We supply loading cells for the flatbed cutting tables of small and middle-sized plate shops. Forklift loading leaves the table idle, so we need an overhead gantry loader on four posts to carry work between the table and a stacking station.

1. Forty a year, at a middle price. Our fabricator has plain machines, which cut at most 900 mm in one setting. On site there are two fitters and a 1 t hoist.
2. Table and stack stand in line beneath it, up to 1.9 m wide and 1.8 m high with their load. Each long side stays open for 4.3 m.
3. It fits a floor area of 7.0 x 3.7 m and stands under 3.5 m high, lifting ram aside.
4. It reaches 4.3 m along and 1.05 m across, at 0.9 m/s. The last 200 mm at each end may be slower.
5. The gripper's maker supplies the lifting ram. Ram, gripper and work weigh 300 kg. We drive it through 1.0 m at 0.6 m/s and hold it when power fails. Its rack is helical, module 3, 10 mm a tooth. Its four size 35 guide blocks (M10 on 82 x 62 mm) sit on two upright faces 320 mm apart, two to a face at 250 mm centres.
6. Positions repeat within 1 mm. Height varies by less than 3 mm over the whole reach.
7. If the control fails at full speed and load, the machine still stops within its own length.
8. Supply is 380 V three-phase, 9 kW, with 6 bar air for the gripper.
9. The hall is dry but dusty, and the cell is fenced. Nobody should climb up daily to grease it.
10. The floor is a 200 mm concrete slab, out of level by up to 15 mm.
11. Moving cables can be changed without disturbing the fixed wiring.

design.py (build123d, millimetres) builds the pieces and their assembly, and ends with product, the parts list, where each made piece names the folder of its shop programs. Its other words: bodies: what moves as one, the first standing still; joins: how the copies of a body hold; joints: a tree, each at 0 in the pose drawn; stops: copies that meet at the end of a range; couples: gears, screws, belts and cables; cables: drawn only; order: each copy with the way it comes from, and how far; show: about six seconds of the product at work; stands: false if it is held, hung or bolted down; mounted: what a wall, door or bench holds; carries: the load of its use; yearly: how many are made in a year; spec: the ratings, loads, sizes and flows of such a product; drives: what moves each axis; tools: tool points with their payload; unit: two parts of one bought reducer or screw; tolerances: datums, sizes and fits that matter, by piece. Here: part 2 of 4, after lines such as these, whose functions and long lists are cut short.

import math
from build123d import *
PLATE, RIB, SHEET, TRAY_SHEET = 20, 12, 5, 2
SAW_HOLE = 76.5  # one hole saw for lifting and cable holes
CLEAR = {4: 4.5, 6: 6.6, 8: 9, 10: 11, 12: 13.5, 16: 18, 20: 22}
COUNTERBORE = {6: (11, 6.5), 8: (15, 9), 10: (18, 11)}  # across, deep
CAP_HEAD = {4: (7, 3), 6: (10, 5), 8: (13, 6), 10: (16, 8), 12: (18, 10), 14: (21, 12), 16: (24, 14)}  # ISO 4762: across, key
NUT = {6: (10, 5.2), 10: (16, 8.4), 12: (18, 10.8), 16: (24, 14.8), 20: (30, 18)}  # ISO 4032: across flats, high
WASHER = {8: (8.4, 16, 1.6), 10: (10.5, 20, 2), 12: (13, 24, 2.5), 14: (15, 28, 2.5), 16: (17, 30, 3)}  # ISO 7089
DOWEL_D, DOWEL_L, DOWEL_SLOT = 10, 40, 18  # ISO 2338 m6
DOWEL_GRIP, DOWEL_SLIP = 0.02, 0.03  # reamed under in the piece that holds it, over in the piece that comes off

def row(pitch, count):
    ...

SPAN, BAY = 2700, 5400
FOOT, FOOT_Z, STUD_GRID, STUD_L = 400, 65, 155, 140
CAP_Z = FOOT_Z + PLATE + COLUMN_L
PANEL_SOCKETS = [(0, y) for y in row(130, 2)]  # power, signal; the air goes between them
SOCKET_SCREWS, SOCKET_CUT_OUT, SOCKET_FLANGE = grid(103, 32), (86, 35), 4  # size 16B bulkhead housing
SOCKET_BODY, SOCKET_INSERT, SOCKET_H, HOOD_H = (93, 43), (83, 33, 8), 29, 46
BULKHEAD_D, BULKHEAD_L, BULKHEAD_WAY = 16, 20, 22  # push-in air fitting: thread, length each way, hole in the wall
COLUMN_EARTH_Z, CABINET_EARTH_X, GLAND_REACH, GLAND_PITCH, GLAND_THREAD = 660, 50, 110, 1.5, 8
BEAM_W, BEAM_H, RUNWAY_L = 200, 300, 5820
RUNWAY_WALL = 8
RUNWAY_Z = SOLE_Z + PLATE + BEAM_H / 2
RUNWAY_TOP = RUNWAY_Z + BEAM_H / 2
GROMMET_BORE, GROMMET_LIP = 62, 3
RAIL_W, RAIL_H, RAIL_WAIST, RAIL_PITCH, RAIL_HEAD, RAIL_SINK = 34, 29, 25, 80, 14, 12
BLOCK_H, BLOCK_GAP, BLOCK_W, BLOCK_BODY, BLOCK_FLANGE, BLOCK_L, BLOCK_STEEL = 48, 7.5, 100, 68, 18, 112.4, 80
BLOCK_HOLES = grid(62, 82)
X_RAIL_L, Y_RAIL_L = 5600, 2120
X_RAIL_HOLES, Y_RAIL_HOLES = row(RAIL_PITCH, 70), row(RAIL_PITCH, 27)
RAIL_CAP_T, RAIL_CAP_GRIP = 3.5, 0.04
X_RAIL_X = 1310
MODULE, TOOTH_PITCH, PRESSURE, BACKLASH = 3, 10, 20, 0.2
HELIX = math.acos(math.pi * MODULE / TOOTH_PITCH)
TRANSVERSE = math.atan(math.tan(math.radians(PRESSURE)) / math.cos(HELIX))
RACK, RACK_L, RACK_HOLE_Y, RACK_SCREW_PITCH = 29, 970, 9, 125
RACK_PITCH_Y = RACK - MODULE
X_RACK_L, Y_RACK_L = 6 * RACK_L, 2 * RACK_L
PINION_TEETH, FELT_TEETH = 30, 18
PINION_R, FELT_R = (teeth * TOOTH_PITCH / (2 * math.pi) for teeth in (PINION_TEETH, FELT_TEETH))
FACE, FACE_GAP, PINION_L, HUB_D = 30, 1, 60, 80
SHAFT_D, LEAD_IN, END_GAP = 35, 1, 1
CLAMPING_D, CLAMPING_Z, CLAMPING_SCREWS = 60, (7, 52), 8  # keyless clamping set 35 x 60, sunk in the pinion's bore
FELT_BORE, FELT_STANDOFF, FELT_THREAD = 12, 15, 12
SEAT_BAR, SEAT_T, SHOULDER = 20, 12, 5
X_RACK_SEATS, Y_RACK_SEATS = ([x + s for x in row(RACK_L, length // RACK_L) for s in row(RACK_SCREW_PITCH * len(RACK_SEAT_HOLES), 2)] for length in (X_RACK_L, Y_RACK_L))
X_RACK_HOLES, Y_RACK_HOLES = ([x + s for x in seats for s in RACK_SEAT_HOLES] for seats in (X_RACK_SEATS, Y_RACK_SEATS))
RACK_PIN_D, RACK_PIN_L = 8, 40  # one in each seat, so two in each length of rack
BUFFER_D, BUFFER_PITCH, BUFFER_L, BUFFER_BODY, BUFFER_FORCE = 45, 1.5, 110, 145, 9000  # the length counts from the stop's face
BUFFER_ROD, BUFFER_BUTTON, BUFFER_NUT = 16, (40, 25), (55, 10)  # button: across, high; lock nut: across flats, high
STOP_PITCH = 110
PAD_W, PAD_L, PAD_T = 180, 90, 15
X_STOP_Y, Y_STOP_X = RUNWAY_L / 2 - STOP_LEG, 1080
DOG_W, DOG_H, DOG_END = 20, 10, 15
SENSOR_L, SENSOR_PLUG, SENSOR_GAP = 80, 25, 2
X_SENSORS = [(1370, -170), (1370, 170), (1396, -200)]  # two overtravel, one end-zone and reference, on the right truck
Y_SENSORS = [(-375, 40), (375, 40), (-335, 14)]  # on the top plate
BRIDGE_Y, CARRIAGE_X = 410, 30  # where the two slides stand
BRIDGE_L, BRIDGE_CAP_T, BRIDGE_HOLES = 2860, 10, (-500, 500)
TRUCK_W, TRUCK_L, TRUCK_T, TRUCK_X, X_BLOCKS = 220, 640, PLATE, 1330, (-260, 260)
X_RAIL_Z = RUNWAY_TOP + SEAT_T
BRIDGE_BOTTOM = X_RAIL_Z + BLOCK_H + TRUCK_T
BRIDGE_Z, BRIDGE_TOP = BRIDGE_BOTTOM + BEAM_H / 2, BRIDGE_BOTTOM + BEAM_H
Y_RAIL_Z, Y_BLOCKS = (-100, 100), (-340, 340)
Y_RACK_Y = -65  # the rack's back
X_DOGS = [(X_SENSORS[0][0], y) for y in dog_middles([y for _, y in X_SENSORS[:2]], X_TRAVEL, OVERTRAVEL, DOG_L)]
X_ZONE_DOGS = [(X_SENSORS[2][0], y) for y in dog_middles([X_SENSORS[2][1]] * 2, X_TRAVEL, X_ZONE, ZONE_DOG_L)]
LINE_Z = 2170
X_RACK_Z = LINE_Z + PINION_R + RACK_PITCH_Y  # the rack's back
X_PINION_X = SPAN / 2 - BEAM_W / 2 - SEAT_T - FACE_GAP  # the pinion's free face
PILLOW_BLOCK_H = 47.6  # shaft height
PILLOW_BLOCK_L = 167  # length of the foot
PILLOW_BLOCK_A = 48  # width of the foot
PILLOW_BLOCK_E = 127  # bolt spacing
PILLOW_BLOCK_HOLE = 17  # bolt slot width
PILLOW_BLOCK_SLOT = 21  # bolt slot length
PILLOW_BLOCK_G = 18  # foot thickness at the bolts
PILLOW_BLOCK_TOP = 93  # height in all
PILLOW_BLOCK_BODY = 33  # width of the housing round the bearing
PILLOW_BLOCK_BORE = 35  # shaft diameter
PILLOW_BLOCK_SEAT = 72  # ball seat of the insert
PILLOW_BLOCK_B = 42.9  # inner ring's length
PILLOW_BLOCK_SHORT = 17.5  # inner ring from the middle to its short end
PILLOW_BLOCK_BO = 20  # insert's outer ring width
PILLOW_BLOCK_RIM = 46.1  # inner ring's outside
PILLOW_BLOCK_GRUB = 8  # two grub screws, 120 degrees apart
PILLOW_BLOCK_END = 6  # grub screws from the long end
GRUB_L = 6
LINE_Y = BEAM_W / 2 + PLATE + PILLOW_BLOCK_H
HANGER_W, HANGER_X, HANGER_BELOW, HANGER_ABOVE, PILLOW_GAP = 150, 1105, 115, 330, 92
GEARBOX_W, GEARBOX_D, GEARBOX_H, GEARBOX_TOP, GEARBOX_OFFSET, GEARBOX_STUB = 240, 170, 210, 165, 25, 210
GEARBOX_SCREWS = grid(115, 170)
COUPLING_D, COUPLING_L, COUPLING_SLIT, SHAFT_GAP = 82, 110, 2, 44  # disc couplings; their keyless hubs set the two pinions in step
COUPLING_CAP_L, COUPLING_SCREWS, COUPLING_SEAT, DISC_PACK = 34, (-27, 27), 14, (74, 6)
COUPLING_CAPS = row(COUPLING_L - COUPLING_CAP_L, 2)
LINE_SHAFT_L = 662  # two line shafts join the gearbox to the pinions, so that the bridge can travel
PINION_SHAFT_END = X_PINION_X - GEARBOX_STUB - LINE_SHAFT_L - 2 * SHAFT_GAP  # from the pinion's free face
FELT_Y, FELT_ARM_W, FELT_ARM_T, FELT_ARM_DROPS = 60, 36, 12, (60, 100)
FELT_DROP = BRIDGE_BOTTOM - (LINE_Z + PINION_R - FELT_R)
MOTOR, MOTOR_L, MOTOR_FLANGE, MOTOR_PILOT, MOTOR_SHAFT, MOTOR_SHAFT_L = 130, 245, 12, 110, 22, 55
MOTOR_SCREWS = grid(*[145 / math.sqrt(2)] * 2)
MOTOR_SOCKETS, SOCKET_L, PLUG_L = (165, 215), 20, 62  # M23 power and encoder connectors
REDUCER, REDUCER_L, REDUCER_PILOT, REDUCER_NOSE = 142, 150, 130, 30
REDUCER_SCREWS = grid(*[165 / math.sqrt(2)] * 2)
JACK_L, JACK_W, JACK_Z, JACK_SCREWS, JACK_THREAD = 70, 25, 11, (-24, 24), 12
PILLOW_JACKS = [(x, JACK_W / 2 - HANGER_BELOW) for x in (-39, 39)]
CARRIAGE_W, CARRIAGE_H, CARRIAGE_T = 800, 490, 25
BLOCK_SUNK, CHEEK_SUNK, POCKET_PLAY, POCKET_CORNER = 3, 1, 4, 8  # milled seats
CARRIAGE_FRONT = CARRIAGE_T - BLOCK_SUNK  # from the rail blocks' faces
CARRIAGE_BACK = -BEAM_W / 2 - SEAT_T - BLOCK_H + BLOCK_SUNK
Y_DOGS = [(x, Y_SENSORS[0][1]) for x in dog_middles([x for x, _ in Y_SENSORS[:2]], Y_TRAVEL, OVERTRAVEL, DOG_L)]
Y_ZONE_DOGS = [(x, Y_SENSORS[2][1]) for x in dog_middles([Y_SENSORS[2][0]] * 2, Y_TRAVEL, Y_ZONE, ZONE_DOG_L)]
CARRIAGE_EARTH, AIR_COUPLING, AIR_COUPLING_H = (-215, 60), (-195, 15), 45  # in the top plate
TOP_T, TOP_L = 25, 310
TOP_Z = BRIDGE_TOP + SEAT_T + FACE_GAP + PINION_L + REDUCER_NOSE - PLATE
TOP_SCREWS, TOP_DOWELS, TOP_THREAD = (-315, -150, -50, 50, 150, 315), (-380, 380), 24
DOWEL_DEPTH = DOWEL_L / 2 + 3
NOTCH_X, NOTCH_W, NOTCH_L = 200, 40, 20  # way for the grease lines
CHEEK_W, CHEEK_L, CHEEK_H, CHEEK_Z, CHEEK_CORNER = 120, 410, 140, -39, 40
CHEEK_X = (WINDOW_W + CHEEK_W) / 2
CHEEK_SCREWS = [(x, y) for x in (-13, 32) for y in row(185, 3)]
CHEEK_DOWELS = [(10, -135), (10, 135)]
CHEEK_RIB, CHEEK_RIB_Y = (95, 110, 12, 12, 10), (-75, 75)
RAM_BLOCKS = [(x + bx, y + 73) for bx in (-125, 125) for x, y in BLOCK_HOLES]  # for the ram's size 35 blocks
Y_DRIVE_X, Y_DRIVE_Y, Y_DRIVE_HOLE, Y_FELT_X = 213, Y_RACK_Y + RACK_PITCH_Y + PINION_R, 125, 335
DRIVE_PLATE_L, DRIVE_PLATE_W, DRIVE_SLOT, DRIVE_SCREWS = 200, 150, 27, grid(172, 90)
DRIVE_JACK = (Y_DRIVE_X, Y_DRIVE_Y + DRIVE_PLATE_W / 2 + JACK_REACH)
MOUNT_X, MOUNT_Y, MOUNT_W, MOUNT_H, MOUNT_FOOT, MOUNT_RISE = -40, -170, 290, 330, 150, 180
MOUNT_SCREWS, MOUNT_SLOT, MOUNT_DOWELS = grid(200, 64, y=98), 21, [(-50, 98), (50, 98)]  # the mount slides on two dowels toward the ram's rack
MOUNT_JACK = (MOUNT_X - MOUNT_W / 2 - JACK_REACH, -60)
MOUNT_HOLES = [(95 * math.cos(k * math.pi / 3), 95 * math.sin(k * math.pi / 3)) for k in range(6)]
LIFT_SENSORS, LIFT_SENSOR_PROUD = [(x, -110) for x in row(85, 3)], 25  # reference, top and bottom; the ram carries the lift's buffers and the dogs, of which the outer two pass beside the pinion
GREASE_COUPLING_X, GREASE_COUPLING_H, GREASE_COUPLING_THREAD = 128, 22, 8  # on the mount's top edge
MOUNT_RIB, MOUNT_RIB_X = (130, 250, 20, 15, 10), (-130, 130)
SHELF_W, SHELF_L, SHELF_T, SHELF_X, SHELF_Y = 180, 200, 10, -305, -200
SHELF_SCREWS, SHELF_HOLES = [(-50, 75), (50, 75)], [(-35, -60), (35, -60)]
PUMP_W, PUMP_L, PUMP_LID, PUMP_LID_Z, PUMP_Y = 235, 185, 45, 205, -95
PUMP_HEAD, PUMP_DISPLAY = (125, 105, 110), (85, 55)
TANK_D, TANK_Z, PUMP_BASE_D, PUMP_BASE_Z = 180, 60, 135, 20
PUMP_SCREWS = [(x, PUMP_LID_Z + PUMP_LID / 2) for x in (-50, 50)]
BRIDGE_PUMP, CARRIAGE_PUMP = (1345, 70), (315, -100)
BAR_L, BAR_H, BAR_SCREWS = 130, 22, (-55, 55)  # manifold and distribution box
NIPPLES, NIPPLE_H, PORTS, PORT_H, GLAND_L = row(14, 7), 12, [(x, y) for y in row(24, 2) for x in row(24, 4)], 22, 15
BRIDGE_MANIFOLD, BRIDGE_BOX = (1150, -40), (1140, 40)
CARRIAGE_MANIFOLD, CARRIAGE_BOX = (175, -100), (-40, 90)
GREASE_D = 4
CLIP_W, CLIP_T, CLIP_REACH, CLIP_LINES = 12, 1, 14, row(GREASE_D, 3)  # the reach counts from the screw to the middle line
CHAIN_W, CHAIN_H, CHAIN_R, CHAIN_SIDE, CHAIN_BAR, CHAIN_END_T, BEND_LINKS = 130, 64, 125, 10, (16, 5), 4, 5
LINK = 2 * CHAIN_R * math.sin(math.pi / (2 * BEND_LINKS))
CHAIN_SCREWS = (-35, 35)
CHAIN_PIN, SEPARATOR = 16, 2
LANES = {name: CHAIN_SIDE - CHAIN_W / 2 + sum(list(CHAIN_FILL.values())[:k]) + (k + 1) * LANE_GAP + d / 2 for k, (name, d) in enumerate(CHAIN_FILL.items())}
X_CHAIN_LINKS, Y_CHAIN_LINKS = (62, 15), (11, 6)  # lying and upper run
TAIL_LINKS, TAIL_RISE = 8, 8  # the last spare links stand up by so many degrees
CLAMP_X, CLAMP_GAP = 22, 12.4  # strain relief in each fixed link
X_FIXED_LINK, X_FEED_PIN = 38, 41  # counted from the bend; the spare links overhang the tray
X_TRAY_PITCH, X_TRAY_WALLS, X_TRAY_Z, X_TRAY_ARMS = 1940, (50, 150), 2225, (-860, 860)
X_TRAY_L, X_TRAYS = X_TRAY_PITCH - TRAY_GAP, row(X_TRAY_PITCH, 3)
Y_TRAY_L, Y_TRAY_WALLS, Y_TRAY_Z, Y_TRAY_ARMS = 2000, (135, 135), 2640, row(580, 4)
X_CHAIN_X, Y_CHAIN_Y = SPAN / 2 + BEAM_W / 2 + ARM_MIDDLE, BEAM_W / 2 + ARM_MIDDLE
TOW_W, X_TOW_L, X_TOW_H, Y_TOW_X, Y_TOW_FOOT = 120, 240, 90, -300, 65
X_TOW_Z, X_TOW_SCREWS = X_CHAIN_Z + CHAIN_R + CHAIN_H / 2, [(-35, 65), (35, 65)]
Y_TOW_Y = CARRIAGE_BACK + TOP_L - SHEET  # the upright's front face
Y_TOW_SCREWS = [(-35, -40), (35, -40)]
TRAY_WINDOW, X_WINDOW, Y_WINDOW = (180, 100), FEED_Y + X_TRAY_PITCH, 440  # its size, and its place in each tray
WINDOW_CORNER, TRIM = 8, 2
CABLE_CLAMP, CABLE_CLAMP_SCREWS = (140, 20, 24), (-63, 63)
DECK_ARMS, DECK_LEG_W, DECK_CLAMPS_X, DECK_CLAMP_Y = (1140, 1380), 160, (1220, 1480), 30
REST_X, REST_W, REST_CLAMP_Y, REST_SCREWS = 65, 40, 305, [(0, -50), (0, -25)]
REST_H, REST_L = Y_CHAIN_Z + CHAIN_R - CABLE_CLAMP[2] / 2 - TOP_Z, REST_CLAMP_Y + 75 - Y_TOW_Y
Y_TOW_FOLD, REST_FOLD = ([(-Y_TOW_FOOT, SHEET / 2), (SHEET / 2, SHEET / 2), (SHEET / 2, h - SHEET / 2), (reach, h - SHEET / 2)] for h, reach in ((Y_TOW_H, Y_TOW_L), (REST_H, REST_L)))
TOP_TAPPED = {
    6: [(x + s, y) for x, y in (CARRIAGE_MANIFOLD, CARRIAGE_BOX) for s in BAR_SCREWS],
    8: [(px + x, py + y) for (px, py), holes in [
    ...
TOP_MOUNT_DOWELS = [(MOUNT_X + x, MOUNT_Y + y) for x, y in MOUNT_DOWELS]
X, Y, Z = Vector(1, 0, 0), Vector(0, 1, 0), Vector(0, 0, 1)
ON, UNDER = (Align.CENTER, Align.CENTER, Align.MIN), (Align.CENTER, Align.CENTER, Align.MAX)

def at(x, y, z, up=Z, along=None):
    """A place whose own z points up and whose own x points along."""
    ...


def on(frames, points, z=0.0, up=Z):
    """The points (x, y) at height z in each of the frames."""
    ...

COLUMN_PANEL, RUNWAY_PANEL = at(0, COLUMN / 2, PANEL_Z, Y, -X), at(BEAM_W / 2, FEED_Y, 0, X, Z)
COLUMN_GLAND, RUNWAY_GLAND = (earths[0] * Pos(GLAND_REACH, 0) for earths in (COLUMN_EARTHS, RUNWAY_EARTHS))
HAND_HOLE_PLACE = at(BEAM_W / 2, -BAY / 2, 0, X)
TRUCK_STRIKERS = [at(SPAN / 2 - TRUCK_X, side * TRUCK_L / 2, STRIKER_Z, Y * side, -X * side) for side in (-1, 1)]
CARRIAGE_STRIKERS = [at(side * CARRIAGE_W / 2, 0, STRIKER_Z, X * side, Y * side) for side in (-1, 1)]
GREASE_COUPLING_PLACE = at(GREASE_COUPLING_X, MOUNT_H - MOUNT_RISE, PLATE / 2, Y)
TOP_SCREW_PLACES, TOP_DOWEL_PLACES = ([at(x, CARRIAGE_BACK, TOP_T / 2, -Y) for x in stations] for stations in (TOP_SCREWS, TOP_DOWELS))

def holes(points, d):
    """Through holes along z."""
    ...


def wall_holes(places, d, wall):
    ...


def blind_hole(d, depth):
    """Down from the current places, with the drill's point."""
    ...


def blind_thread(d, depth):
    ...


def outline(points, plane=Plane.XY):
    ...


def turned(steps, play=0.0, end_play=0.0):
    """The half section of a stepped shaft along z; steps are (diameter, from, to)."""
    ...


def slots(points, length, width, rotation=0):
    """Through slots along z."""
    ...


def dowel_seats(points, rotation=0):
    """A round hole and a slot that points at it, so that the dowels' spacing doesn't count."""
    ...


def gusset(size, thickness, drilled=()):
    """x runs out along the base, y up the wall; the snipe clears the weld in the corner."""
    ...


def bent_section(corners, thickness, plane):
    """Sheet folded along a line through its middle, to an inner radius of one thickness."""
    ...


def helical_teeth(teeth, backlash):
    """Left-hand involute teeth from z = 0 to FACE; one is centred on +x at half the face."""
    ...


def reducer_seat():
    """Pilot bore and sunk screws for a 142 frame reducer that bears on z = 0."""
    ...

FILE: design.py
def make_top_plate():
    with BuildPart() as plate:
        with BuildSketch() as blank:
            with Locations((0, CARRIAGE_BACK)):
                Rectangle(CARRIAGE_W, TOP_L, align=(Align.CENTER, Align.MIN))
            fillet(blank.vertices().group_by(Axis.Y)[-1], 15)
            with Locations((NOTCH_X, CARRIAGE_BACK)):
                RectangleRounded(NOTCH_W, 2 * NOTCH_L, 8, mode=Mode.SUBTRACT)
        extrude(amount=TOP_T)
        holes([(Y_DRIVE_X, Y_DRIVE_Y)], Y_DRIVE_HOLE)
        for d, points in TOP_TAPPED.items():
            holes(points, d)
        holes(Y_SENSORS, 12)
        holes(TOP_MOUNT_DOWELS, DOWEL_D - DOWEL_GRIP)
        with Locations(*TOP_SCREW_PLACES):
            blind_thread(10, TOP_THREAD)
        with Locations(*TOP_DOWEL_PLACES):
            blind_hole(DOWEL_D - DOWEL_GRIP, DOWEL_DEPTH)
    return plate.part


def make_drive_plate():
    with BuildPart() as plate:
        with BuildSketch():
            RectangleRounded(DRIVE_PLATE_L, DRIVE_PLATE_W, 8)
            with Locations(*DRIVE_SCREWS):
                SlotOverall(DRIVE_SLOT, CLEAR[10], rotation=90, mode=Mode.SUBTRACT)
        extrude(amount=PLATE)
        reducer_seat()
    return plate.part


def make_jack_block():
    with BuildPart() as block:
        Box(JACK_L, JACK_W, JACK_W, align=ON)
        holes([(x, 0) for x in JACK_SCREWS], CLEAR[8])
        with Locations(at(0, 0, JACK_Z, Y)):
            Hole(5)
    return block.part


def make_cheek_foot():
    with BuildPart() as plate:
        with BuildSketch():
            RectangleRounded(CHEEK_W, CHEEK_L, 3)
        extrude(amount=PLATE)
        holes(CHEEK_SCREWS, CLEAR[12])
        dowel_seats(CHEEK_DOWELS, 90)
    return plate.part


def make_cheek_web():
    """The ram's rail blocks bear on z = 0."""
    side = [(CHEEK_L / 2 - 3, 0), (CHEEK_L / 2 - 3, CHEEK_H - CHEEK_CORNER), (CHEEK_L / 2 - 3 - CHEEK_CORNER, CHEEK_H)]
    with BuildPart() as plate:
        extrude(outline(side + [(-x, y) for x, y in side[::-1]]), amount=PLATE)
        holes(RAM_BLOCKS, CLEAR[10])
    return plate.part


def make_cheek_rib():
    return gusset(CHEEK_RIB, RIB)


def make_mount_foot():
    with BuildPart() as plate:
        Box(MOUNT_W, MOUNT_FOOT, PLATE, align=(Align.CENTER, Align.MIN, Align.MIN))
        slots(MOUNT_SCREWS, MOUNT_SLOT, CLEAR[12])
        slots(MOUNT_DOWELS, DOWEL_SLOT, DOWEL_D + DOWEL_SLIP)
    return plate.part


def make_mount_plate():
    """The origin lies on the lift pinion's axis."""
    with BuildPart() as plate:
        with BuildSketch() as blank:
            with Locations((0, -MOUNT_RISE)):
                Rectangle(MOUNT_W, MOUNT_H, align=(Align.CENTER, Align.MIN))
            fillet(blank.vertices().group_by(Axis.Y)[-1], 8)
        extrude(amount=PLATE)
        reducer_seat()
        holes(MOUNT_HOLES, CLEAR[8])
        holes(LIFT_SENSORS, 12)
        with Locations(GREASE_COUPLING_PLACE):
            blind_thread(8, GREASE_COUPLING_THREAD + 2)
    return plate.part


def make_mount_rib():
    return gusset(MOUNT_RIB, RIB)


def make_shelf():
    """Carries the fixed end of the ram's energy chain."""
    with BuildPart() as plate:
        with BuildSketch():
            RectangleRounded(SHELF_W, SHELF_L, 10)
        extrude(amount=SHELF_T)
        holes(SHELF_SCREWS + SHELF_HOLES, CLEAR[8])
    return plate.part


def make_y_tow_arm():
    """Stands on z = 0 and reaches back over the tray."""
    with BuildPart() as arm:
        extrude(bent_section(Y_TOW_FOLD, SHEET, Plane.YZ), amount=TOW_W / 2, both=True)
        holes(Y_TOW_SCREWS, CLEAR[8])
        holes([(0, Y_CHAIN_Y - Y_TOW_Y + s) for s in CHAIN_SCREWS], CLEAR[6])
    return arm.part


def make_cable_rest():
    """Stands on z = 0 and holds the motors' cables over the tray."""
    with BuildPart() as arm:
        extrude(bent_section(REST_FOLD, SHEET, Plane.YZ), amount=REST_W / 2, both=True)
        holes(REST_SCREWS, CLEAR[8])
        holes([(0, REST_CLAMP_Y - Y_TOW_Y + s) for s in CABLE_CLAMP_SCREWS], CLEAR[6])
    return arm.part


# ---------------------------------------------------------------- bought: guides, racks and bearings


def rail_section(play=0.0):
    w, n, h = RAIL_W / 2 + play, RAIL_WAIST / 2 + play, RAIL_H
    side = [(w, -play), (w, 0.45 * h), (n, 0.58 * h), (n, 0.68 * h), (w, 0.8 * h), (w, 0.95 * h + play), (w - 0.05 * h, h + play)]
    return outline(side + [(-y, z) for y, z in side[::-1]], Plane.YZ)


def rail(length, stations):
    with BuildPart() as bar:
        extrude(rail_section(), amount=length / 2, both=True)
        with Locations(*[(x, 0, RAIL_H) for x in stations]):
            CounterBoreHole(CLEAR[8] / 2, RAIL_HEAD / 2, RAIL_SINK, RAIL_H)
    return bar.part


def make_x_rail():
    return rail(X_RAIL_L, X_RAIL_HOLES)  # a matched pair of butted lengths in one


def make_y_rail():
    return rail(Y_RAIL_L, Y_RAIL_HOLES)


def make_rail_cap():
    """Driven flush into each screw's counterbore, for the wipers."""
    with BuildPart() as cap:
        Cylinder((RAIL_HEAD + RAIL_CAP_GRIP) / 2, RAIL_CAP_T, align=UNDER)
    return cap.part


def make_rail_block():
    with BuildPart() as block:
        with Locations((0, 0, BLOCK_H)):
            Box(BLOCK_STEEL, BLOCK_BODY, BLOCK_H - BLOCK_GAP, align=UNDER)
            Box(BLOCK_STEEL, BLOCK_W, BLOCK_FLANGE, align=UNDER)
        chamfer(block.edges().filter_by(Axis.X).group_by(Axis.Z)[-1], 1)
        with Locations((0, 0, BLOCK_GAP)):
            Box(BLOCK_L, BLOCK_BODY - 2, BLOCK_H - BLOCK_GAP - 2, align=ON)  # end caps with wipers
        extrude(rail_section(0.05), amount=BLOCK_L, both=True, mode=Mode.SUBTRACT)
        holes(BLOCK_HOLES, 10)
    return block.part


def rack(length, stations, pins):
    """Along x, lying on z = 0, teeth toward +y, with a gap in the middle."""
    lean, slope = math.tan(HELIX), math.tan(TRANSVERSE)
    root, tip = TOOTH_PITCH / 4 - 1.25 * MODULE * slope, TOOTH_PITCH / 4 + MODULE * slope
    gaps = [x + lean * (FACE_GAP + FACE / 2) for x in row(TOOTH_PITCH, length // TOOTH_PITCH + 5)]
    flanks = [(x + dx, y) for x in gaps[::-1] for dx, y in ((tip, RACK), (root, RACK - 2.25 * MODULE), (-root, RACK - 2.25 * MODULE), (-tip, RACK))]
    with BuildPart() as bar:
        extrude(outline([(flanks[-1][0], 0), (flanks[0][0], 0), *flanks]), amount=RACK / math.cos(HELIX), dir=(-math.sin(HELIX), 0, math.cos(HELIX)))
        Box(length, 3 * RACK, 3 * RACK, mode=Mode.INTERSECT)
        with Locations(*[(x, RACK_HOLE_Y, RACK) for x in stations]):
            CounterBoreHole(CLEAR[8] / 2, COUNTERBORE[8][0] / 2, COUNTERBORE[8][1], RACK)
        holes([(x, RACK_HOLE_Y) for x in pins], RACK_PIN_D - DOWEL_GRIP)
    return bar.part


def make_x_rack():
    return rack(X_RACK_L, X_RACK_HOLES, X_RACK_SEATS)  # six butted lengths in one


def make_y_rack():
    return rack(Y_RACK_L, Y_RACK_HOLES, Y_RACK_SEATS)  # two butted lengths in one


def make_pinion():
    """z = 0 is the free face; the lip at the hub's end stops on the shaft's shoulder."""
    with BuildPart() as pinion:
        add(helical_teeth(PINION_TEETH, BACKLASH))
        with Locations((0, 0, FACE)):
            Cylinder(HUB_D / 2, PINION_L - FACE, align=ON)
        Hole(SHAFT_D / 2)
        chamfer(pinion.edges().filter_by(GeomType.CIRCLE).group_by(Axis.Z)[-1], LEAD_IN)
        Cylinder(CLAMPING_D / 2, CLAMPING_Z[1], align=ON, mode=Mode.SUBTRACT)
    return pinion.part


def make_clamping_set():
    """Its two slit cones and their screws in one."""
    head, key_size = CAP_HEAD[6]
    with BuildPart() as cones:
        revolve(turned([(CLAMPING_D, *CLAMPING_Z)]), Axis.Z)
        Hole(SHAFT_D / 2)
        with BuildSketch(Plane.XY.offset(CLAMPING_Z[0])):
            with PolarLocations((CLAMPING_D + SHAFT_D) / 4, CLAMPING_SCREWS):
                Circle(head / 2)
                RegularPolygon(key_size / 2, 6, major_radius=False, mode=Mode.SUBTRACT)
        extrude(amount=-6)
    return cones.part


def make_felt_pinion():
    with BuildPart() as wheel:
        add(helical_teeth(FELT_TEETH, 2 * BACKLASH))
        Hole(FELT_BORE / 2 + 0.05)
    return wheel.part


def make_felt_axle():
    seat_z = FACE + FELT_STANDOFF
    with BuildPart() as axle:
        revolve(turned([(24, -2, -0.1), (FELT_BORE, -0.1, FACE + 0.1), (10, seat_z, seat_z + FELT_THREAD)]), Axis.Z)
        with BuildSketch(Plane.XY.offset(seat_z)):
            RegularPolygon(17 / 2, 6, major_radius=False)
        extrude(amount=0.1 - FELT_STANDOFF)
    return axle.part


GRUB_PLACES = [Pos(0, PILLOW_BLOCK_SHORT - PILLOW_BLOCK_B + PILLOW_BLOCK_END, PILLOW_BLOCK_H) * Rot(0, turn, 0) * Pos(0, 0, PILLOW_BLOCK_BORE / 2 + GRUB_L) for turn in (-60, 60)]


def make_pillow_block_housing():
    hub = PILLOW_BLOCK_TOP - PILLOW_BLOCK_H
    with BuildPart() as housing:
        with BuildSketch():
            RectangleRounded(PILLOW_BLOCK_L, PILLOW_BLOCK_A, 0.3 * PILLOW_BLOCK_A)
        extrude(amount=PILLOW_BLOCK_G)
        fillet(housing.edges().group_by(Axis.Z)[-1], 2)
        with BuildSketch(Plane.XZ):
            with Locations((0, PILLOW_BLOCK_H)):
                Circle(hub)
            Polygon((-1.12 * hub, 0.5 * PILLOW_BLOCK_G), (1.12 * hub, 0.5 * PILLOW_BLOCK_G), (hub, PILLOW_BLOCK_H), (-hub, PILLOW_BLOCK_H), align=None)
        extrude(amount=PILLOW_BLOCK_BODY / 2, both=True)
        split(bisect_by=Plane.XY)  # nothing hangs below the foot
        with Locations(Pos(0, 0, PILLOW_BLOCK_H) * Rot(0, 40, 0)):  # the grease nipple
            Cylinder(3.5, hub + 3, align=(Align.CENTER, Align.CENTER, Align.MIN))
            Cylinder(2.2, hub + 7, align=(Align.CENTER, Align.CENTER, Align.MIN))
        with Locations((0, 0, PILLOW_BLOCK_H)):
            Sphere(PILLOW_BLOCK_SEAT / 2 + 0.2, mode=Mode.SUBTRACT)  # the insert swivels in this seat
        with Locations((0, PILLOW_BLOCK_BODY / 2, PILLOW_BLOCK_H)):
            Box(PILLOW_BLOCK_BO + 0.6, PILLOW_BLOCK_BODY, PILLOW_BLOCK_SEAT + 0.4, mode=Mode.SUBTRACT)  # the insert goes in here, turned on edge
        Box(1.7 * hub, PILLOW_BLOCK_A - 14, 0.6 * PILLOW_BLOCK_G, mode=Mode.SUBTRACT)  # hollow below
        with BuildSketch():
            with Locations((-PILLOW_BLOCK_E / 2, 0), (PILLOW_BLOCK_E / 2, 0)):
                SlotOverall(PILLOW_BLOCK_SLOT, PILLOW_BLOCK_HOLE)
        extrude(amount=PILLOW_BLOCK_G, mode=Mode.SUBTRACT)
    return housing.part


def make_pillow_block_outer_ring():
    with BuildPart() as ring:
        with Locations(at(0, 0, PILLOW_BLOCK_H, Y)):
            Sphere(PILLOW_BLOCK_SEAT / 2)
            Cylinder(PILLOW_BLOCK_SEAT, PILLOW_BLOCK_BO, mode=Mode.INTERSECT)
            Hole(PILLOW_BLOCK_RIM / 2 + 0.05)
            with Locations((0, 0, -PILLOW_BLOCK_BO / 2), (0, 0, PILLOW_BLOCK_BO / 2)):
                Cylinder(0.2 * PILLOW_BLOCK_RIM + 0.3 * PILLOW_BLOCK_SEAT, 2.4, mode=Mode.SUBTRACT)  # the seals lie a little deep
    return ring.part


def make_pillow_block_inner_ring():
    with BuildPart() as ring:
        with Locations(at(0, PILLOW_BLOCK_SHORT, PILLOW_BLOCK_H, -Y)):
            Cylinder(PILLOW_BLOCK_RIM / 2, PILLOW_BLOCK_B, align=ON)
            chamfer(ring.edges().filter_by(GeomType.CIRCLE), 0.6)
            Hole(PILLOW_BLOCK_BORE / 2)
        wall_holes(GRUB_PLACES, PILLOW_BLOCK_GRUB, GRUB_L)
    return ring.part


def make_coupling_cap():
    """The loose +x half of a clamp hub along z."""
    with BuildPart() as cap:
        Cylinder(COUPLING_D / 2, COUPLING_CAP_L)
        chamfer(cap.edges().filter_by(GeomType.CIRCLE), 1)
        Hole(SHAFT_D / 2)
        split(bisect_by=Plane.YZ.offset(COUPLING_SLIT / 2))
        with Locations(*[at(COUPLING_SEAT, y, 0, X) for y in COUPLING_SCREWS]):
            Cylinder(8.5, COUPLING_D, align=ON, mode=Mode.SUBTRACT)
            Hole(CLEAR[10] / 2)
    return cap.part


def make_coupling_base():
    """Two half hubs and the disc pack that flexes between them, in one."""
    pack_d, pack_t = DISC_PACK
    with BuildPart() as base:
        revolve(turned([(COUPLING_D, -COUPLING_L / 2, -pack_t / 2), (pack_d, -pack_t / 2, pack_t / 2), (COUPLING_D, pack_t / 2, COUPLING_L / 2)]), Axis.Z)
        ends = base.edges().filter_by(GeomType.CIRCLE).sort_by(Axis.Z)
        chamfer([ends[0], ends[-1]], 1)
        Hole(SHAFT_D / 2)
        with Locations(*[(-COUPLING_SLIT / 2, 0, z) for z in COUPLING_CAPS]):
            Box(COUPLING_D, COUPLING_D, COUPLING_CAP_L + COUPLING_SLIT, align=(Align.MIN, Align.CENTER, Align.CENTER), mode=Mode.SUBTRACT)
        with Locations(*[at(0, y, z, X) for y in COUPLING_SCREWS for z in COUPLING_CAPS]):
            Hole(5)
    return base.part


# ---------------------------------------------------------------- bought: motors and gearing, along z with the shaft toward -z

ROTOR = [(MOTOR_SHAFT, -MOTOR_SHAFT_L, -5), (30, -5, 25), (72, 25, 150), (25, 150, 200), (90, 168, 176), (10, 200, 220), (44, 216, 220)]  # shaft, magnets, brake disc, encoder disc
INPUT_HUB = [(45, -65, -12), (64, -34, -14), (56, -70, -65)]  # hub, slit collar and bearing seat, from the motor's flange
COLLAR_X, COLLAR_Z, COLLAR_SEAT, ACCESS_PLUG = 20, -24, 9, 10  # the collar's screw, and the plug over it
CARRIER = [(50, -REDUCER_NOSE, 30), (110, 30, 70)]
SUN_D, PLANET_D, PLANET_Z, PLANET_W = 24, 42, 40, 24
SUN = [(SUN_D, PLANET_Z + 1 - REDUCER_L, -70)]
HYPOID_WHEEL = [(50, -GEARBOX_W / 2 - 5, GEARBOX_W / 2 + 5), (140, 25, 50)]
HYPOID_PINION = [(100, -92, -70), (48, 30 - GEARBOX_TOP, -92)]  # planet carrier and pinion


def make_servo_case():
    with BuildPart() as case:
        with BuildSketch():
            RectangleRounded(MOTOR, MOTOR, 12)
        extrude(amount=MOTOR_FLANGE)
        holes(MOTOR_SCREWS, CLEAR[8])
        with BuildSketch() as stator:
            Rectangle(MOTOR, MOTOR)
            chamfer(stator.vertices(), 39)
        extrude(amount=MOTOR_SOCKETS[1] - 25)
        Cylinder(MOTOR / 2 - 6, MOTOR_L, align=ON)  # encoder cover
        fillet(case.edges().group_by(Axis.Z)[-1], 8)
        Cylinder(MOTOR_PILOT / 2, 5, align=UNDER)
        with Locations(*[at(MOTOR / 2, 0, z, X) for z in MOTOR_SOCKETS]):
            Box(30, 30, 12, align=UNDER)
            Cylinder(23 / 2, SOCKET_L, align=ON)
        revolve(turned(ROTOR, 0.06, 0.1), Axis.Z, mode=Mode.SUBTRACT)
        revolve(turned([step for step in ROTOR if step[0] > 30], 1.2), Axis.Z, mode=Mode.SUBTRACT)  # air gaps
    return case.part


def make_servo_rotor():
    with BuildPart() as rotor:
        revolve(turned(ROTOR), Axis.Z)
        chamfer(rotor.edges().sort_by(Axis.Z)[0], 1)
    return rotor.part

def make_motor_plug():
    """M23, screwed 12 onto its socket; the cable leaves along +z."""
    with BuildPart() as plug:
        revolve(turned([(28, 0, 22), (25, 22, 50), (20, 50, PLUG_L)]), Axis.Z)
        Cylinder(23 / 2, 12, align=ON, mode=Mode.SUBTRACT)
    return plug.part


def motor_flange(inside):
    """Pilot recess, screw threads and room for the input, down from the current place."""
    Cylinder(MOTOR_PILOT / 2 + 0.02, 6, align=UNDER, mode=Mode.SUBTRACT)
    with Locations(*MOTOR_SCREWS):
        Cylinder(4, 18, align=UNDER, mode=Mode.SUBTRACT)
    with BuildPart(mode=Mode.PRIVATE) as room:
        revolve(turned([(45, -12, 0), *INPUT_HUB, *inside], 0.06, 0.1), Axis.Z)
    add(room.part, mode=Mode.SUBTRACT)
    with Locations(at(COLLAR_X, 0, COLLAR_Z, Y)):
        Cylinder(8, REDUCER, align=ON, mode=Mode.SUBTRACT)


def input_hub(inside):
    with BuildPart() as hub:
        revolve(turned(INPUT_HUB + inside), Axis.Z)
        Cylinder(MOTOR_SHAFT / 2, MOTOR_SHAFT_L + 2, align=UNDER, mode=Mode.SUBTRACT)
        Box(MOTOR, COUPLING_SLIT, MOTOR_SHAFT_L - 10, align=(Align.MIN, Align.CENTER, Align.MAX), mode=Mode.SUBTRACT)
        with Locations(at(COLLAR_X, COLLAR_SEAT, COLLAR_Z, Y)):
            Cylinder(7, MOTOR, align=ON, mode=Mode.SUBTRACT)
            Hole(CLEAR[8] / 2, COLLAR_SEAT)
            Hole(4)
    return hub.part


def make_reducer_housing():
    with BuildPart() as housing:
        with BuildSketch():
            RectangleRounded(REDUCER, REDUCER, 14)
        extrude(amount=28)
        Cylinder(REDUCER / 2 - 1, REDUCER_L, align=ON)  # ring gear
        with BuildSketch(Plane.XY.offset(REDUCER_L)):
            RectangleRounded(REDUCER, REDUCER, 14)
        extrude(amount=-45)
        Cylinder(REDUCER_PILOT / 2 - 0.02, PLATE - 1, align=UNDER)
        chamfer(housing.edges().sort_by(Axis.Z)[0], 1)
        with Locations(*REDUCER_SCREWS):
            Cylinder(5, 20, align=ON, mode=Mode.SUBTRACT)
        revolve(turned(CARRIER, 0.06, 0.1), Axis.Z, mode=Mode.SUBTRACT)
        with Locations((0, 0, REDUCER_L)):
            motor_flange(SUN)
    return housing.part


def make_reducer_input():
    return input_hub(SUN)


def make_reducer_output():
    """z = 0 is the pinion's free face."""
    flange = PINION_L + REDUCER_NOSE
    with BuildPart() as shaft:
        revolve(turned([(SHAFT_D, END_GAP, PINION_L)] + [(d, low + flange, high + flange) for d, low, high in CARRIER]), Axis.Z)
        chamfer(shaft.edges().sort_by(Axis.Z)[0], 1)
        with Locations((0, 0, flange + PLANET_Z)):
            Cylinder(REDUCER, PLANET_W, align=ON, mode=Mode.SUBTRACT)
            with PolarLocations((SUN_D + PLANET_D + 1) / 2, 3):
                Cylinder(PLANET_D / 2, PLANET_W, align=ON)
            Cylinder(SUN_D / 2 + 1, REDUCER_L, align=ON, mode=Mode.SUBTRACT)
    return shaft.part


def make_gearbox_housing():
    """The through shaft lies along x; it bears on its -y face."""
    with BuildPart() as housing:
        Box(GEARBOX_W - 30, GEARBOX_D, GEARBOX_H)
        fillet(housing.edges().filter_by(Axis.X), 10)
        with Locations(Rot(0, 90, 0)):
            Cylinder(GEARBOX_D / 2 - 10, GEARBOX_W)  # bearing covers
        with Locations((0, GEARBOX_OFFSET, GEARBOX_TOP)):
            Cylinder(MOTOR / 2 - 5, GEARBOX_TOP - GEARBOX_H / 2 + 10, align=UNDER)
            Box(MOTOR, MOTOR, 40, align=UNDER)
            motor_flange(HYPOID_PINION)
        with BuildPart(mode=Mode.PRIVATE) as room:
            revolve(turned(HYPOID_WHEEL, 0.06, 0.1), Axis.Z)
        add(room.part, rotation=(0, -90, 0), mode=Mode.SUBTRACT)
        with Locations(*[at(x, -GEARBOX_D / 2, z, Y) for x, z in GEARBOX_SCREWS]):
            Cylinder(8, 30, align=ON, mode=Mode.SUBTRACT)
    return housing.part


def make_gearbox_input():
    return input_hub(HYPOID_PINION)


def make_gearbox_output():
    with BuildPart() as shaft:
        revolve(turned([(SHAFT_D, -GEARBOX_STUB, GEARBOX_STUB), *HYPOID_WHEEL]), Axis.Z)
    return shaft.part


# ---------------------------------------------------------------- bought: lubrication, sensors and chains


def make_lubricator_pump():
    """Bears on y = 0; z counts from its bracket's foot."""
    w, l, h = PUMP_HEAD
    lid_top = PUMP_LID_Z + PUMP_LID
    with BuildPart() as pump:
        with BuildSketch(Plane.XY.offset(PUMP_LID_Z)):
            with Locations((0, -PUMP_L / 2)):
                RectangleRounded(PUMP_W, PUMP_L, 45)
        extrude(amount=PUMP_LID)
        with BuildSketch(Plane.XY.offset(lid_top)):
            with Locations((0, PUMP_Y)):
                RectangleRounded(w, l, 10)
        extrude(amount=h)
        fillet(pump.edges().group_by(Axis.Z)[-1], 6)
        with Locations((0, PUMP_Y - l / 2, lid_top + h / 2)):
            Box(PUMP_DISPLAY[0], 6, PUMP_DISPLAY[1], mode=Mode.SUBTRACT)
        with Locations((w / 2 + 27, PUMP_Y, lid_top)):
            Cylinder(20, 45, align=ON)  # filler cap
        with Locations(at(10, -PUMP_L, PUMP_LID_Z, -Y)):
            Cylinder(22, 18, align=ON)  # pressure gauge
        with Locations((0, PUMP_Y, PUMP_BASE_Z)):
            Cylinder(PUMP_BASE_D / 2, TANK_Z - PUMP_BASE_Z, align=ON)
            Cylinder(14, PUMP_LID_Z - PUMP_BASE_Z, align=ON)  # suction stem
        with Locations(*[at(x, 0, z, Y) for x, z in PUMP_SCREWS]):
            Cylinder(4, 16, align=UNDER, mode=Mode.SUBTRACT)
    return pump.part


def make_lubricator_tank():
    with BuildPart() as tank:
        with Locations((0, PUMP_Y, TANK_Z)):
            Cylinder(TANK_D / 2 - 1, PUMP_LID_Z - TANK_Z, align=ON)
        fillet(tank.edges().sort_by(Axis.Z)[0], 15)
        offset(amount=-4, openings=tank.faces().sort_by(Axis.Z)[-1])
        holes([(0, PUMP_Y)], 28)
    return tank.part


def make_lubricator_display():
    with BuildPart() as display:
        with Locations((0, PUMP_Y - PUMP_HEAD[1] / 2 + 1.5, PUMP_LID_Z + PUMP_LID + PUMP_HEAD[2] / 2)):
            Box(PUMP_DISPLAY[0], 3, PUMP_DISPLAY[1])
    return display.part


def make_manifold():
    with BuildPart() as manifold:
        Box(BAR_L, 20, BAR_H, align=ON)
        with Locations(*[(x, 0, BAR_H) for x in NIPPLES]):
            Cylinder(5, NIPPLE_H, align=ON)
        holes([(x, 0) for x in BAR_SCREWS], CLEAR[6])
    return manifold.part


def make_line_clip():
    """A one-hole saddle; the origin lies under its screw, and the lines run along x."""
    span = len(CLIP_LINES) * GREASE_D
    with BuildPart() as clip:
        with BuildSketch(Plane.YZ):
            with Locations((CLIP_REACH, 0)):
                RectangleRounded(span + 2 * CLIP_T, 2 * (GREASE_D + CLIP_T), GREASE_D / 2 + CLIP_T)
                RectangleRounded(span, 2 * GREASE_D, GREASE_D / 2, mode=Mode.SUBTRACT)
            with Locations((-CLIP_W / 2, 0)):
                Rectangle(CLIP_REACH + (CLIP_W - span) / 2, CLIP_T, align=Align.MIN)
        extrude(amount=CLIP_W / 2, both=True)
        split(bisect_by=Plane.XY)
        Hole(CLEAR[6] / 2)
    return clip.part


def make_distribution_box():
    with BuildPart() as box:
        with BuildSketch():
            RectangleRounded(BAR_L, 50, 6)
        extrude(amount=BAR_H)
        with Locations(*[(x, y, BAR_H) for x, y in PORTS]):
            Cylinder(7.5, PORT_H, align=ON)  # M12 sockets with their plugs or caps
        with Locations(at(BAR_L / 2, 0, BAR_H / 2, X)):
            Cylinder(8, GLAND_L, align=ON)
        holes([(x, 0) for x in BAR_SCREWS], CLEAR[6])
    return box.part


def make_sensor():
    """M12 x 1; it senses at z = 0 and its plug is on top."""
    with BuildPart() as sensor:
        revolve(turned([(12, 0, SENSOR_L), (10, SENSOR_L, SENSOR_L + SENSOR_PLUG)]), Axis.Z)
    return sensor.part


def make_connector_socket():
    with BuildPart() as socket:
        with BuildSketch():
            RectangleRounded(113, SOCKET_BODY[1], 4)
        extrude(amount=SOCKET_FLANGE)
        holes(SOCKET_SCREWS, CLEAR[4])
        with BuildSketch():
            RectangleRounded(*SOCKET_BODY, 5)
        extrude(amount=SOCKET_H)
        Box(*SOCKET_CUT_OUT, 12, align=ON, mode=Mode.SUBTRACT)  # wiring room behind the insert
        with Locations((0, 0, SOCKET_H)):
            Box(*SOCKET_INSERT, align=UNDER, mode=Mode.SUBTRACT)
    return socket.part


def make_connector_hood():
    """The cables leave its top through a split seal; its locking levers are left off."""
    with BuildPart() as hood:
        with BuildSketch():
            RectangleRounded(*SOCKET_BODY, 5)
        extrude(amount=HOOD_H)
        fillet(hood.edges().group_by(Axis.Z)[-1], 4)
        Box(*SOCKET_INSERT, align=UNDER)
    return hood.part


def make_air_bulkhead():
    with BuildPart() as fitting:
        add(hexagon(19, 6))
        Cylinder(BULKHEAD_D / 2, 2 * BULKHEAD_L)
        Hole(4)
    return fitting.part


def make_air_coupling():
    """The hose goes in at the top; the gripper's line plugs into the swivel socket on -x."""
    with BuildPart() as coupling:
        add(hexagon(19, 8))
        revolve(turned([(12, -10, 0), (18, 8, AIR_COUPLING_H)]), Axis.Z)
        with Locations(at(0, 0, 25, -X)):
            Cylinder(8, 30, align=ON)
    return coupling.part


def make_grease_coupling():
    with BuildPart() as coupling:
        add(hexagon(13, 6))
        revolve(turned([(8, -GREASE_COUPLING_THREAD, 0), (12, 6, 16), (8, 16, GREASE_COUPLING_H)]), Axis.Z)
    return coupling.part


def make_cable_clamp():
    """Two bars across the lanes, in one and without their rubber inserts."""
    with BuildPart() as clamp:
        Box(*CABLE_CLAMP, align=ON)
        with Locations((0, 0, CABLE_CLAMP[2] / 2)):
            Box(CHAIN_W - 2 * CHAIN_SIDE, CABLE_CLAMP[1], CLAMP_GAP, mode=Mode.SUBTRACT)
        holes([(x, 0) for x in CABLE_CLAMP_SCREWS], CLEAR[6])
    return clamp.part


def make_gland():
    with BuildPart() as body:
        add(hexagon(15, 3.5))
        revolve(turned([(12, -GLAND_THREAD, 5.5), (16.7, 5.5, 22)]), Axis.Z)
        chamfer(body.edges().sort_by(Axis.Z)[-1], 2.3)
        Hole(3)
    return body.part


RING_HOLE, RING_D, RING_T, RING_NECK, BARREL_D, BARREL_L, RING_SLEEVE_D, RING_SLEEVE_L = 8.4, 15, 1, 13.7, 5.6, 6.2, 6.7, 13.5  # crimp ring terminal M8, 6 mm2


def make_earth_terminal():
    """The wire leaves along +x."""
    with BuildPart() as terminal:
        with BuildSketch():
            Circle(RING_D / 2)
            with Locations((RING_NECK / 2 - 0.1, 0)):
                Rectangle(RING_NECK - 0.2, 0.85 * BARREL_D)
            Circle(RING_HOLE / 2, mode=Mode.SUBTRACT)
        extrude(amount=RING_T)
        with BuildSketch(Plane.YZ.offset(RING_NECK - 0.8)):
            with Locations((0, BARREL_D / 2)):
                Circle(BARREL_D / 2)
                Circle(BARREL_D / 2 - RING_T, mode=Mode.SUBTRACT)
        extrude(amount=BARREL_L)
    return terminal.part


def make_terminal_sleeve():
    with BuildPart() as sleeve:
        with BuildSketch(Plane.YZ.offset(RING_NECK)):
            with Locations((0, BARREL_D / 2)):
                Circle(RING_SLEEVE_D / 2)
                Circle(BARREL_D / 2 + 0.03, mode=Mode.SUBTRACT)
        extrude(amount=RING_SLEEVE_L)
    return sleeve.part


def make_edge_trim():
    """Round the window in a tray's floor."""
    length, width = TRAY_WINDOW
    with BuildPart() as trim:
        with BuildSketch(Plane.XY.offset(-TRIM), Plane.XY.offset(TRAY_SHEET)):
            RectangleRounded(length + 4 * TRIM, width + 4 * TRIM, WINDOW_CORNER + 2 * TRIM)
        extrude(amount=TRIM)
        with BuildSketch():
            RectangleRounded(length, width, WINDOW_CORNER)
        extrude(amount=TRAY_SHEET)
        with BuildSketch():
            RectangleRounded(length - 2 * TRIM, width - 2 * TRIM, WINDOW_CORNER - TRIM)
        extrude(amount=TRAY_SHEET + TRIM, both=True, mode=Mode.SUBTRACT)
    return trim.part


def make_grommet():
    with BuildPart() as grommet:
        rim = SAW_HOLE + 2 * GROMMET_LIP
        revolve(turned([(rim, -RUNWAY_WALL - GROMMET_LIP, -RUNWAY_WALL), (SAW_HOLE, -RUNWAY_WALL, 0), (rim, 0, GROMMET_LIP)]), Axis.Z)
        Hole(GROMMET_BORE / 2)
    return grommet.part


def links_between(pins):
    return [Location(((x0 + x1) / 2, (z0 + z1) / 2), math.degrees(math.atan2(z1 - z0, x1 - x0))) for (x0, z0), (x1, z1) in zip(pins, pins[1:])]


def side_plates(links, height, inside, thickness, pins=()):
    with BuildSketch(Plane.XZ.offset(inside)) as plates:
        with Locations(*links):
            SlotCenterToCenter(LINK, height)
        if pins:
            with Locations(*pins):
                Circle(CHAIN_PIN / 2, mode=Mode.SUBTRACT)
    extrude(plates.sketch, amount=thickness)


def chain(pins, fixed, side, landing=()):
    """Links through pins in the xz plane. The fixed link has a plate above (side 1) or below (-1); the landing links ride beside the lying run."""
    links, inner = links_between(pins), CHAIN_W / 2 - CHAIN_SIDE
    fixing = links[fixed].position + Y * side * CHAIN_H / 2
    with BuildPart() as run:
        side_plates(links, CHAIN_H - 1, inner, CHAIN_SIDE - 2, pins[-1:])  # the last link's eye is open
        side_plates(links[::2], CHAIN_H, inner, CHAIN_SIDE, pins)
        if landing:
            side_plates(links[:1], CHAIN_H - 4, CHAIN_W / 2, 1)
            side_plates(links_between(landing), CHAIN_H - 1, CHAIN_W / 2 + 0.5, 4)
        mirror(about=Plane.XZ)
        with BuildSketch(Plane.XZ):
            with Locations(*[link for link in links if link is not links[fixed]]), GridLocations(0, CHAIN_H - CHAIN_BAR[1] - 2 * TRIM, 1, 2):
                Rectangle(*CHAIN_BAR)
            with Locations(fixing - Y * side * CHAIN_END_T / 2):
                Rectangle(LINK - 20, CHAIN_END_T)
            with Locations(links[fixed].position + X * CLAMP_X), GridLocations(0, CLAMP_GAP + CHAIN_BAR[1], 1, 2):
                Rectangle(*CHAIN_BAR)  # the cable clamp, without its screws and rubber inserts
        extrude(amount=inner + 1, both=True)
        with BuildSketch(*[Plane.XZ.offset(-LANES[f"{which} separator"]) for which in ("inner", "outer")]):
            with Locations(*links[:fixed:2]):
                Rectangle(CHAIN_BAR[0], CHAIN_H - CHAIN_BAR[1] - 2 * TRIM)
        extrude(amount=SEPARATOR / 2, both=True)
        wall_holes([(fixing.X, y, fixing.Y) for y in CHAIN_SCREWS], CLEAR[6], CHAIN_END_T)
    return run.part


# An energy chain is drawn as two rigid parts: the run that lies in the tray, and the bend and upper run that the axis carries
# The bend's middle is the origin of both, and both point to +x.


def lying_run(count, fixed, tail=0):
    level, rise = count - tail, math.radians(TAIL_RISE)
    raised = [((level + k * math.cos(rise)) * LINK, k * LINK * math.sin(rise) - CHAIN_R) for k in range(1, tail + 1)]
    return chain([(k * LINK, -CHAIN_R) for k in range(level + 1)] + raised, fixed, -1)


def carried_run(count, side):
    bend = [(-CHAIN_R * math.sin(math.pi * k / BEND_LINKS), -CHAIN_R * math.cos(math.pi * k / BEND_LINKS)) for k in range(BEND_LINKS)]
    return chain(bend[2:] + [(k * LINK, CHAIN_R) for k in range(count + 1)], -1, side, bend[:3])


def make_x_chain_lying_run():
    return lying_run(X_CHAIN_LINKS[0], X_FIXED_LINK, TAIL_LINKS)


def make_x_chain_carried_run():
    return carried_run(X_CHAIN_LINKS[1], 1)  # hooked to the bridge


def make_y_chain_lying_run():
    return lying_run(Y_CHAIN_LINKS[0], -1)


def make_y_chain_carried_run():
    return carried_run(Y_CHAIN_LINKS[1], -1)


def make_buffer():
    """Screwed through the stop angle, whose face is z = 0; drawn with its rod out."""
    front, (button_d, button_h) = BUFFER_NUT[1], BUFFER_BUTTON
    with BuildPart() as buffer:
        revolve(turned([(BUFFER_D, front - BUFFER_BODY, front), (BUFFER_ROD, front, BUFFER_L - button_h), (button_d, BUFFER_L - button_h, BUFFER_L)]), Axis.Z)
    return buffer.part


def make_buffer_nut():
    with BuildPart() as body:
        add(hexagon(*BUFFER_NUT))
        Hole(BUFFER_D / 2)
    return body.part


# ---------------------------------------------------------------- bought: fasteners


def hexagon_socket(top, key_size, depth):
    with BuildSketch(Plane.XY.offset(top)) as socket:
        RegularPolygon(key_size / 2, 6, major_radius=False)
    extrude(socket.sketch, amount=-depth, mode=Mode.SUBTRACT)


def cap_screw(d, length):
    head, key_size = CAP_HEAD[d]
    with BuildPart() as screw:
        Cylinder(d / 2, length, align=UNDER)
        Cylinder(head / 2, d, align=ON)
        ends = screw.edges().filter_by(GeomType.CIRCLE).sort_by(Axis.Z)
        chamfer([ends[0], ends[-1]], 0.6)
        hexagon_socket(d, key_size, 0.55 * d)
    return screw.part


def set_screw(d, length, key_size):
    with BuildPart() as screw:
        add(rod(d, length))
        hexagon_socket(0, key_size, length / 2)
    return screw.part


def hexagon(flats, height):
    with BuildPart() as blank:
        with BuildSketch():
            RegularPolygon(flats / 2, 6, major_radius=False)
        extrude(amount=height)
        revolve(outline([(0, 0), (flats / 2, 0), (0.6 * flats, 0.06 * flats), (0.6 * flats, height - 0.06 * flats), (flats / 2, height), (0, height)], Plane.XZ), Axis.Z, mode=Mode.INTERSECT)
    return blank.part


def hexagon_bolt(d, length, head):
    with BuildPart() as bolt:
        add(hexagon(NUT[d][0], head))
        Cylinder(d / 2, length, align=UNDER)
    return bolt.part


def nut(d, height=None):
    with BuildPart() as body:
        add(hexagon(NUT[d][0], height or NUT[d][1]))
        Hole(d / 2)
    return body.part


def lock_nut():
    """ISO 7040 M6."""
    with BuildPart() as body:
        add(hexagon(*NUT[6]))
        Cylinder(4.5, 7, align=ON)
        Hole(3)
    return body.part


WAVE_T = 0.5  # DIN 137, pressed flat


def ring(bore, outside, thickness):
    with BuildPart() as disc:
        Cylinder(outside / 2, thickness, align=ON)
        Hole(bore / 2)
    return disc.part


def washer(d, thickness=None):
    bore, outside, plain = WASHER[d]
    return ring(bore, outside, thickness or plain)


def rod(d, length, align=UNDER):
    with BuildPart() as bar:
        Cylinder(d / 2, length, align=align)
        chamfer(bar.edges().filter_by(GeomType.CIRCLE), 0.8)
    return bar.part


# ---------------------------------------------------------------- where each copy lies


def lifted(frames, z):
    return [frame * Pos(0, 0, z) for frame in frames]


def rib_at(x, y, z, out, up):
    return at(x, y, z, out.cross(up), out)


def meshed(rack, x, pitch_r):
    """A pinion at x along a run of racks, rolled into mesh."""
    roll = math.degrees(math.remainder(x, TOOTH_PITCH) / pitch_r)
    return rack * Pos(x, RACK_PITCH_Y + pitch_r, FACE_GAP) * Rot(0, 0, -90 - roll)


SIDES, HALF_TURNS = (-1, 1), [Rot(0, 0, 0), Rot(0, 0, 180)]
QUARTERS = [Rot(0, 0, a) for a in (0, 90, 180, 270)]
COLUMNS = [Pos(i * SPAN / 2, j * BAY / 2) for i, j in ((1, -1), (1, 1), (-1, 1), (-1, -1))]  # the first takes the cables
FEET, CAPS = lifted(COLUMNS, FOOT_Z + PLATE), lifted(COLUMNS, CAP_Z)
RUNWAYS = [turn * Pos(SPAN / 2, 0) for turn in HALF_TURNS]  # right, left
RUNWAY_ENDS = [runway * turn * Pos(0, BAY / 2) for runway in RUNWAYS for turn in HALF_TURNS[::-1]]  # in the order of COLUMNS
TIES = [turn * Pos(0, RUNWAY_L / 2 + PLATE, RUNWAY_Z) for turn in HALF_TURNS[::-1]]  # front, rear
TIE_PLATES = [tie * at(side * SPAN / 2, 0, 0, Y) for tie in TIES for side in SIDES]
X_RAILS = [runway * at(X_RAIL_X - SPAN / 2, 0, X_RAIL_Z, Z, Y) for runway in RUNWAYS]
X_RUNS = [runway * at(-BEAM_W / 2 - SEAT_T, 0, X_RACK_Z, -X, Y) for runway in RUNWAYS]
X_TRAY_PLACES = [at(X_CHAIN_X, y, X_TRAY_Z, Z, Y) for y in X_TRAYS]
BRIDGE = Pos(0, BRIDGE_Y)
BRIDGE_ENDS = [BRIDGE * turn for turn in HALF_TURNS]  # right, left
TRUCKS = [end * Pos(TRUCK_X, 0, BRIDGE_BOTTOM - TRUCK_T) for end in BRIDGE_ENDS]
DECK = BRIDGE * Pos(0, 0, BRIDGE_TOP)
Y_RAILS = [BRIDGE * at(0, -BEAM_W / 2 - SEAT_T, BRIDGE_Z + z, -Y) for z in Y_RAIL_Z]
Y_RUN = DECK * Pos(0, Y_RACK_Y, SEAT_T)
Y_TRAY_PLACE = BRIDGE * Pos(0, Y_CHAIN_Y, Y_TRAY_Z)
CABLE_DECK = BRIDGE * Pos(0, 0, Y_TRAY_Z)
HANGERS = [BRIDGE * at(side * HANGER_X, BEAM_W / 2, LINE_Z, Y, -X) for side in (1, -1)]
GEARBOX = BRIDGE * Pos(0, LINE_Y, LINE_Z)
GEARBOX_HANGER = GEARBOX * at(0, -GEARBOX_D / 2, 0, -Y)
PILLOWS = [BRIDGE * at(side * (HANGER_X + s * PILLOW_GAP / 2), BEAM_W / 2 + PLATE, LINE_Z, Y, Z * side) for side in (1, -1) for s in (1, -1)]
X_PINIONS = [meshed(run, side * (BRIDGE_Y + LINE_Y), PINION_R) for run, side in zip(X_RUNS, (1, -1))]
X_FELTS = [meshed(run, side * (BRIDGE_Y + FELT_Y), FELT_R) for run, side in zip(X_RUNS, (1, -1))]
THROUGH_SHAFT = X_PINIONS[0] * Pos(0, 0, X_PINION_X)
LINE_SHAFTS = lifted(X_PINIONS, PINION_SHAFT_END + SHAFT_GAP + LINE_SHAFT_L / 2)
COUPLINGS = [shaft * Pos(0, 0, side * (LINE_SHAFT_L + SHAFT_GAP) / 2) for shaft in LINE_SHAFTS for side in SIDES]
COUPLING_HUBS = [place * Pos(0, 0, z) for place in COUPLINGS for z in COUPLING_CAPS]
FELT_ARMS = [BRIDGE * at(side * (X_PINION_X - FACE - FELT_STANDOFF), FELT_Y, BRIDGE_BOTTOM - FELT_DROP, -X * side, -Y * side) for side in (1, -1)]
CARRIAGE = Pos(CARRIAGE_X, BRIDGE_Y)
CARRIAGE_PLATE = CARRIAGE * at(0, CARRIAGE_BACK - BLOCK_SUNK, BRIDGE_Z, -Y)
TOP = CARRIAGE * Pos(0, 0, TOP_Z)
CHEEKS = [CARRIAGE_PLATE * Pos(0, CHEEK_Z, CARRIAGE_FRONT - CHEEK_SUNK) * turn * Pos(CHEEK_X, 0) for turn in HALF_TURNS]
MOUNT = TOP * Pos(MOUNT_X, MOUNT_Y)
DRIVE_PLATE = TOP * at(Y_DRIVE_X, Y_DRIVE_Y, PLATE, -Z)
MOUNT_PLATE = MOUNT * at(0, PLATE, PLATE + MOUNT_RISE, -Y)
REDUCERS = [TOP * at(Y_DRIVE_X, Y_DRIVE_Y, PLATE, Z, Y), MOUNT * at(0, PLATE, PLATE + MOUNT_RISE, Y, -X)]  # Y, lift
HUBS = [GEARBOX * Pos(0, GEARBOX_OFFSET, GEARBOX_TOP), *lifted(REDUCERS, REDUCER_L)]  # X, Y, lift
SERVOS = [*HUBS[:2], HUBS[2] * HALF_TURNS[1]]
PINIONS = [*X_PINIONS, meshed(Y_RUN, CARRIAGE_X + Y_DRIVE_X, PINION_R), REDUCERS[1] * Pos(0, 0, -REDUCER_NOSE - PINION_L)]
FELTS = [*X_FELTS, meshed(Y_RUN, CARRIAGE_X + Y_FELT_X, FELT_R)]
JACKS = [hanger * at(x, y, PLATE, Z, -X) for hanger in HANGERS for x, y in PILLOW_JACKS] + [TOP * Pos(*DRIVE_JACK), TOP * at(*MOUNT_JACK, 0, Z, Y)]  # each pushes toward its -y
X_STATIONS = on(RUNWAY_ENDS, [(0, X_STOP_Y - BAY / 2)], RUNWAY_TOP)  # the heels of a pair of stops
Y_STATIONS = [BRIDGE * at(side * Y_STOP_X, -BEAM_W / 2, BRIDGE_Z, -Y, -Z * side) for side in SIDES]
STOPS = on(X_STATIONS + Y_STATIONS, [(x, 0) for x in row(STOP_PITCH, 2)], PAD_T)
STRIKERS = [truck * place for truck in TRUCKS for place in TRUCK_STRIKERS] + [CARRIAGE_PLATE * place for place in CARRIAGE_STRIKERS]
DOGS, ZONE_DOGS = ([at(x, y, RUNWAY_TOP, Z, Y) for x, y in on_runway] + on([DECK], on_bridge) for on_runway, on_bridge in ((X_DOGS, Y_DOGS), (X_ZONE_DOGS, Y_ZONE_DOGS)))
SENSORS = on([BRIDGE], X_SENSORS, RUNWAY_TOP + DOG_H + SENSOR_GAP) + on([CARRIAGE], Y_SENSORS, BRIDGE_TOP + DOG_H + SENSOR_GAP) + on([MOUNT_PLATE], LIFT_SENSORS, PLATE + LIFT_SENSOR_PROUD, -Z)
PUMPS = [DECK * Pos(*BRIDGE_PUMP), TOP * Pos(*CARRIAGE_PUMP)]
MANIFOLDS = [DECK * Pos(*BRIDGE_MANIFOLD), TOP * Pos(*CARRIAGE_MANIFOLD)]
BOXES = [DECK * Pos(*BRIDGE_BOX), TOP * at(*CARRIAGE_BOX, 0, Z, -X)]
X_TOW, Y_TOW = BRIDGE * at(BRIDGE_L / 2 + BRIDGE_CAP_T, 0, X_TOW_Z, Z, -Y), TOP * Pos(Y_TOW_X, Y_TOW_Y)
REST = TOP * Pos(REST_X, Y_TOW_Y)
CABLE_CLAMPS = [CABLE_DECK * Pos(X_CHAIN_X, DECK_CLAMP_Y, SHEET), *[CABLE_DECK * at(x, Y_CHAIN_Y, SHEET, Z, Y) for x in DECK_CLAMPS_X], TOP * at(REST_X, REST_CLAMP_Y, REST_H, Z, Y)]
CABLE_RUNWAY = RUNWAYS[0] * Pos(0, 0, RUNWAY_Z)
PANELS, GLANDS = [FEET[0] * COLUMN_PANEL, CABLE_RUNWAY * RUNWAY_PANEL], [FEET[0] * COLUMN_GLAND, CABLE_RUNWAY * RUNWAY_GLAND]
BASE_CONNECTORS, CHAIN_CONNECTORS = (on([panel], PANEL_SOCKETS, SHEET) for panel in PANELS)
BULKHEADS, COVER = lifted(PANELS, SHEET), CABLE_RUNWAY * HAND_HOLE_PLACE
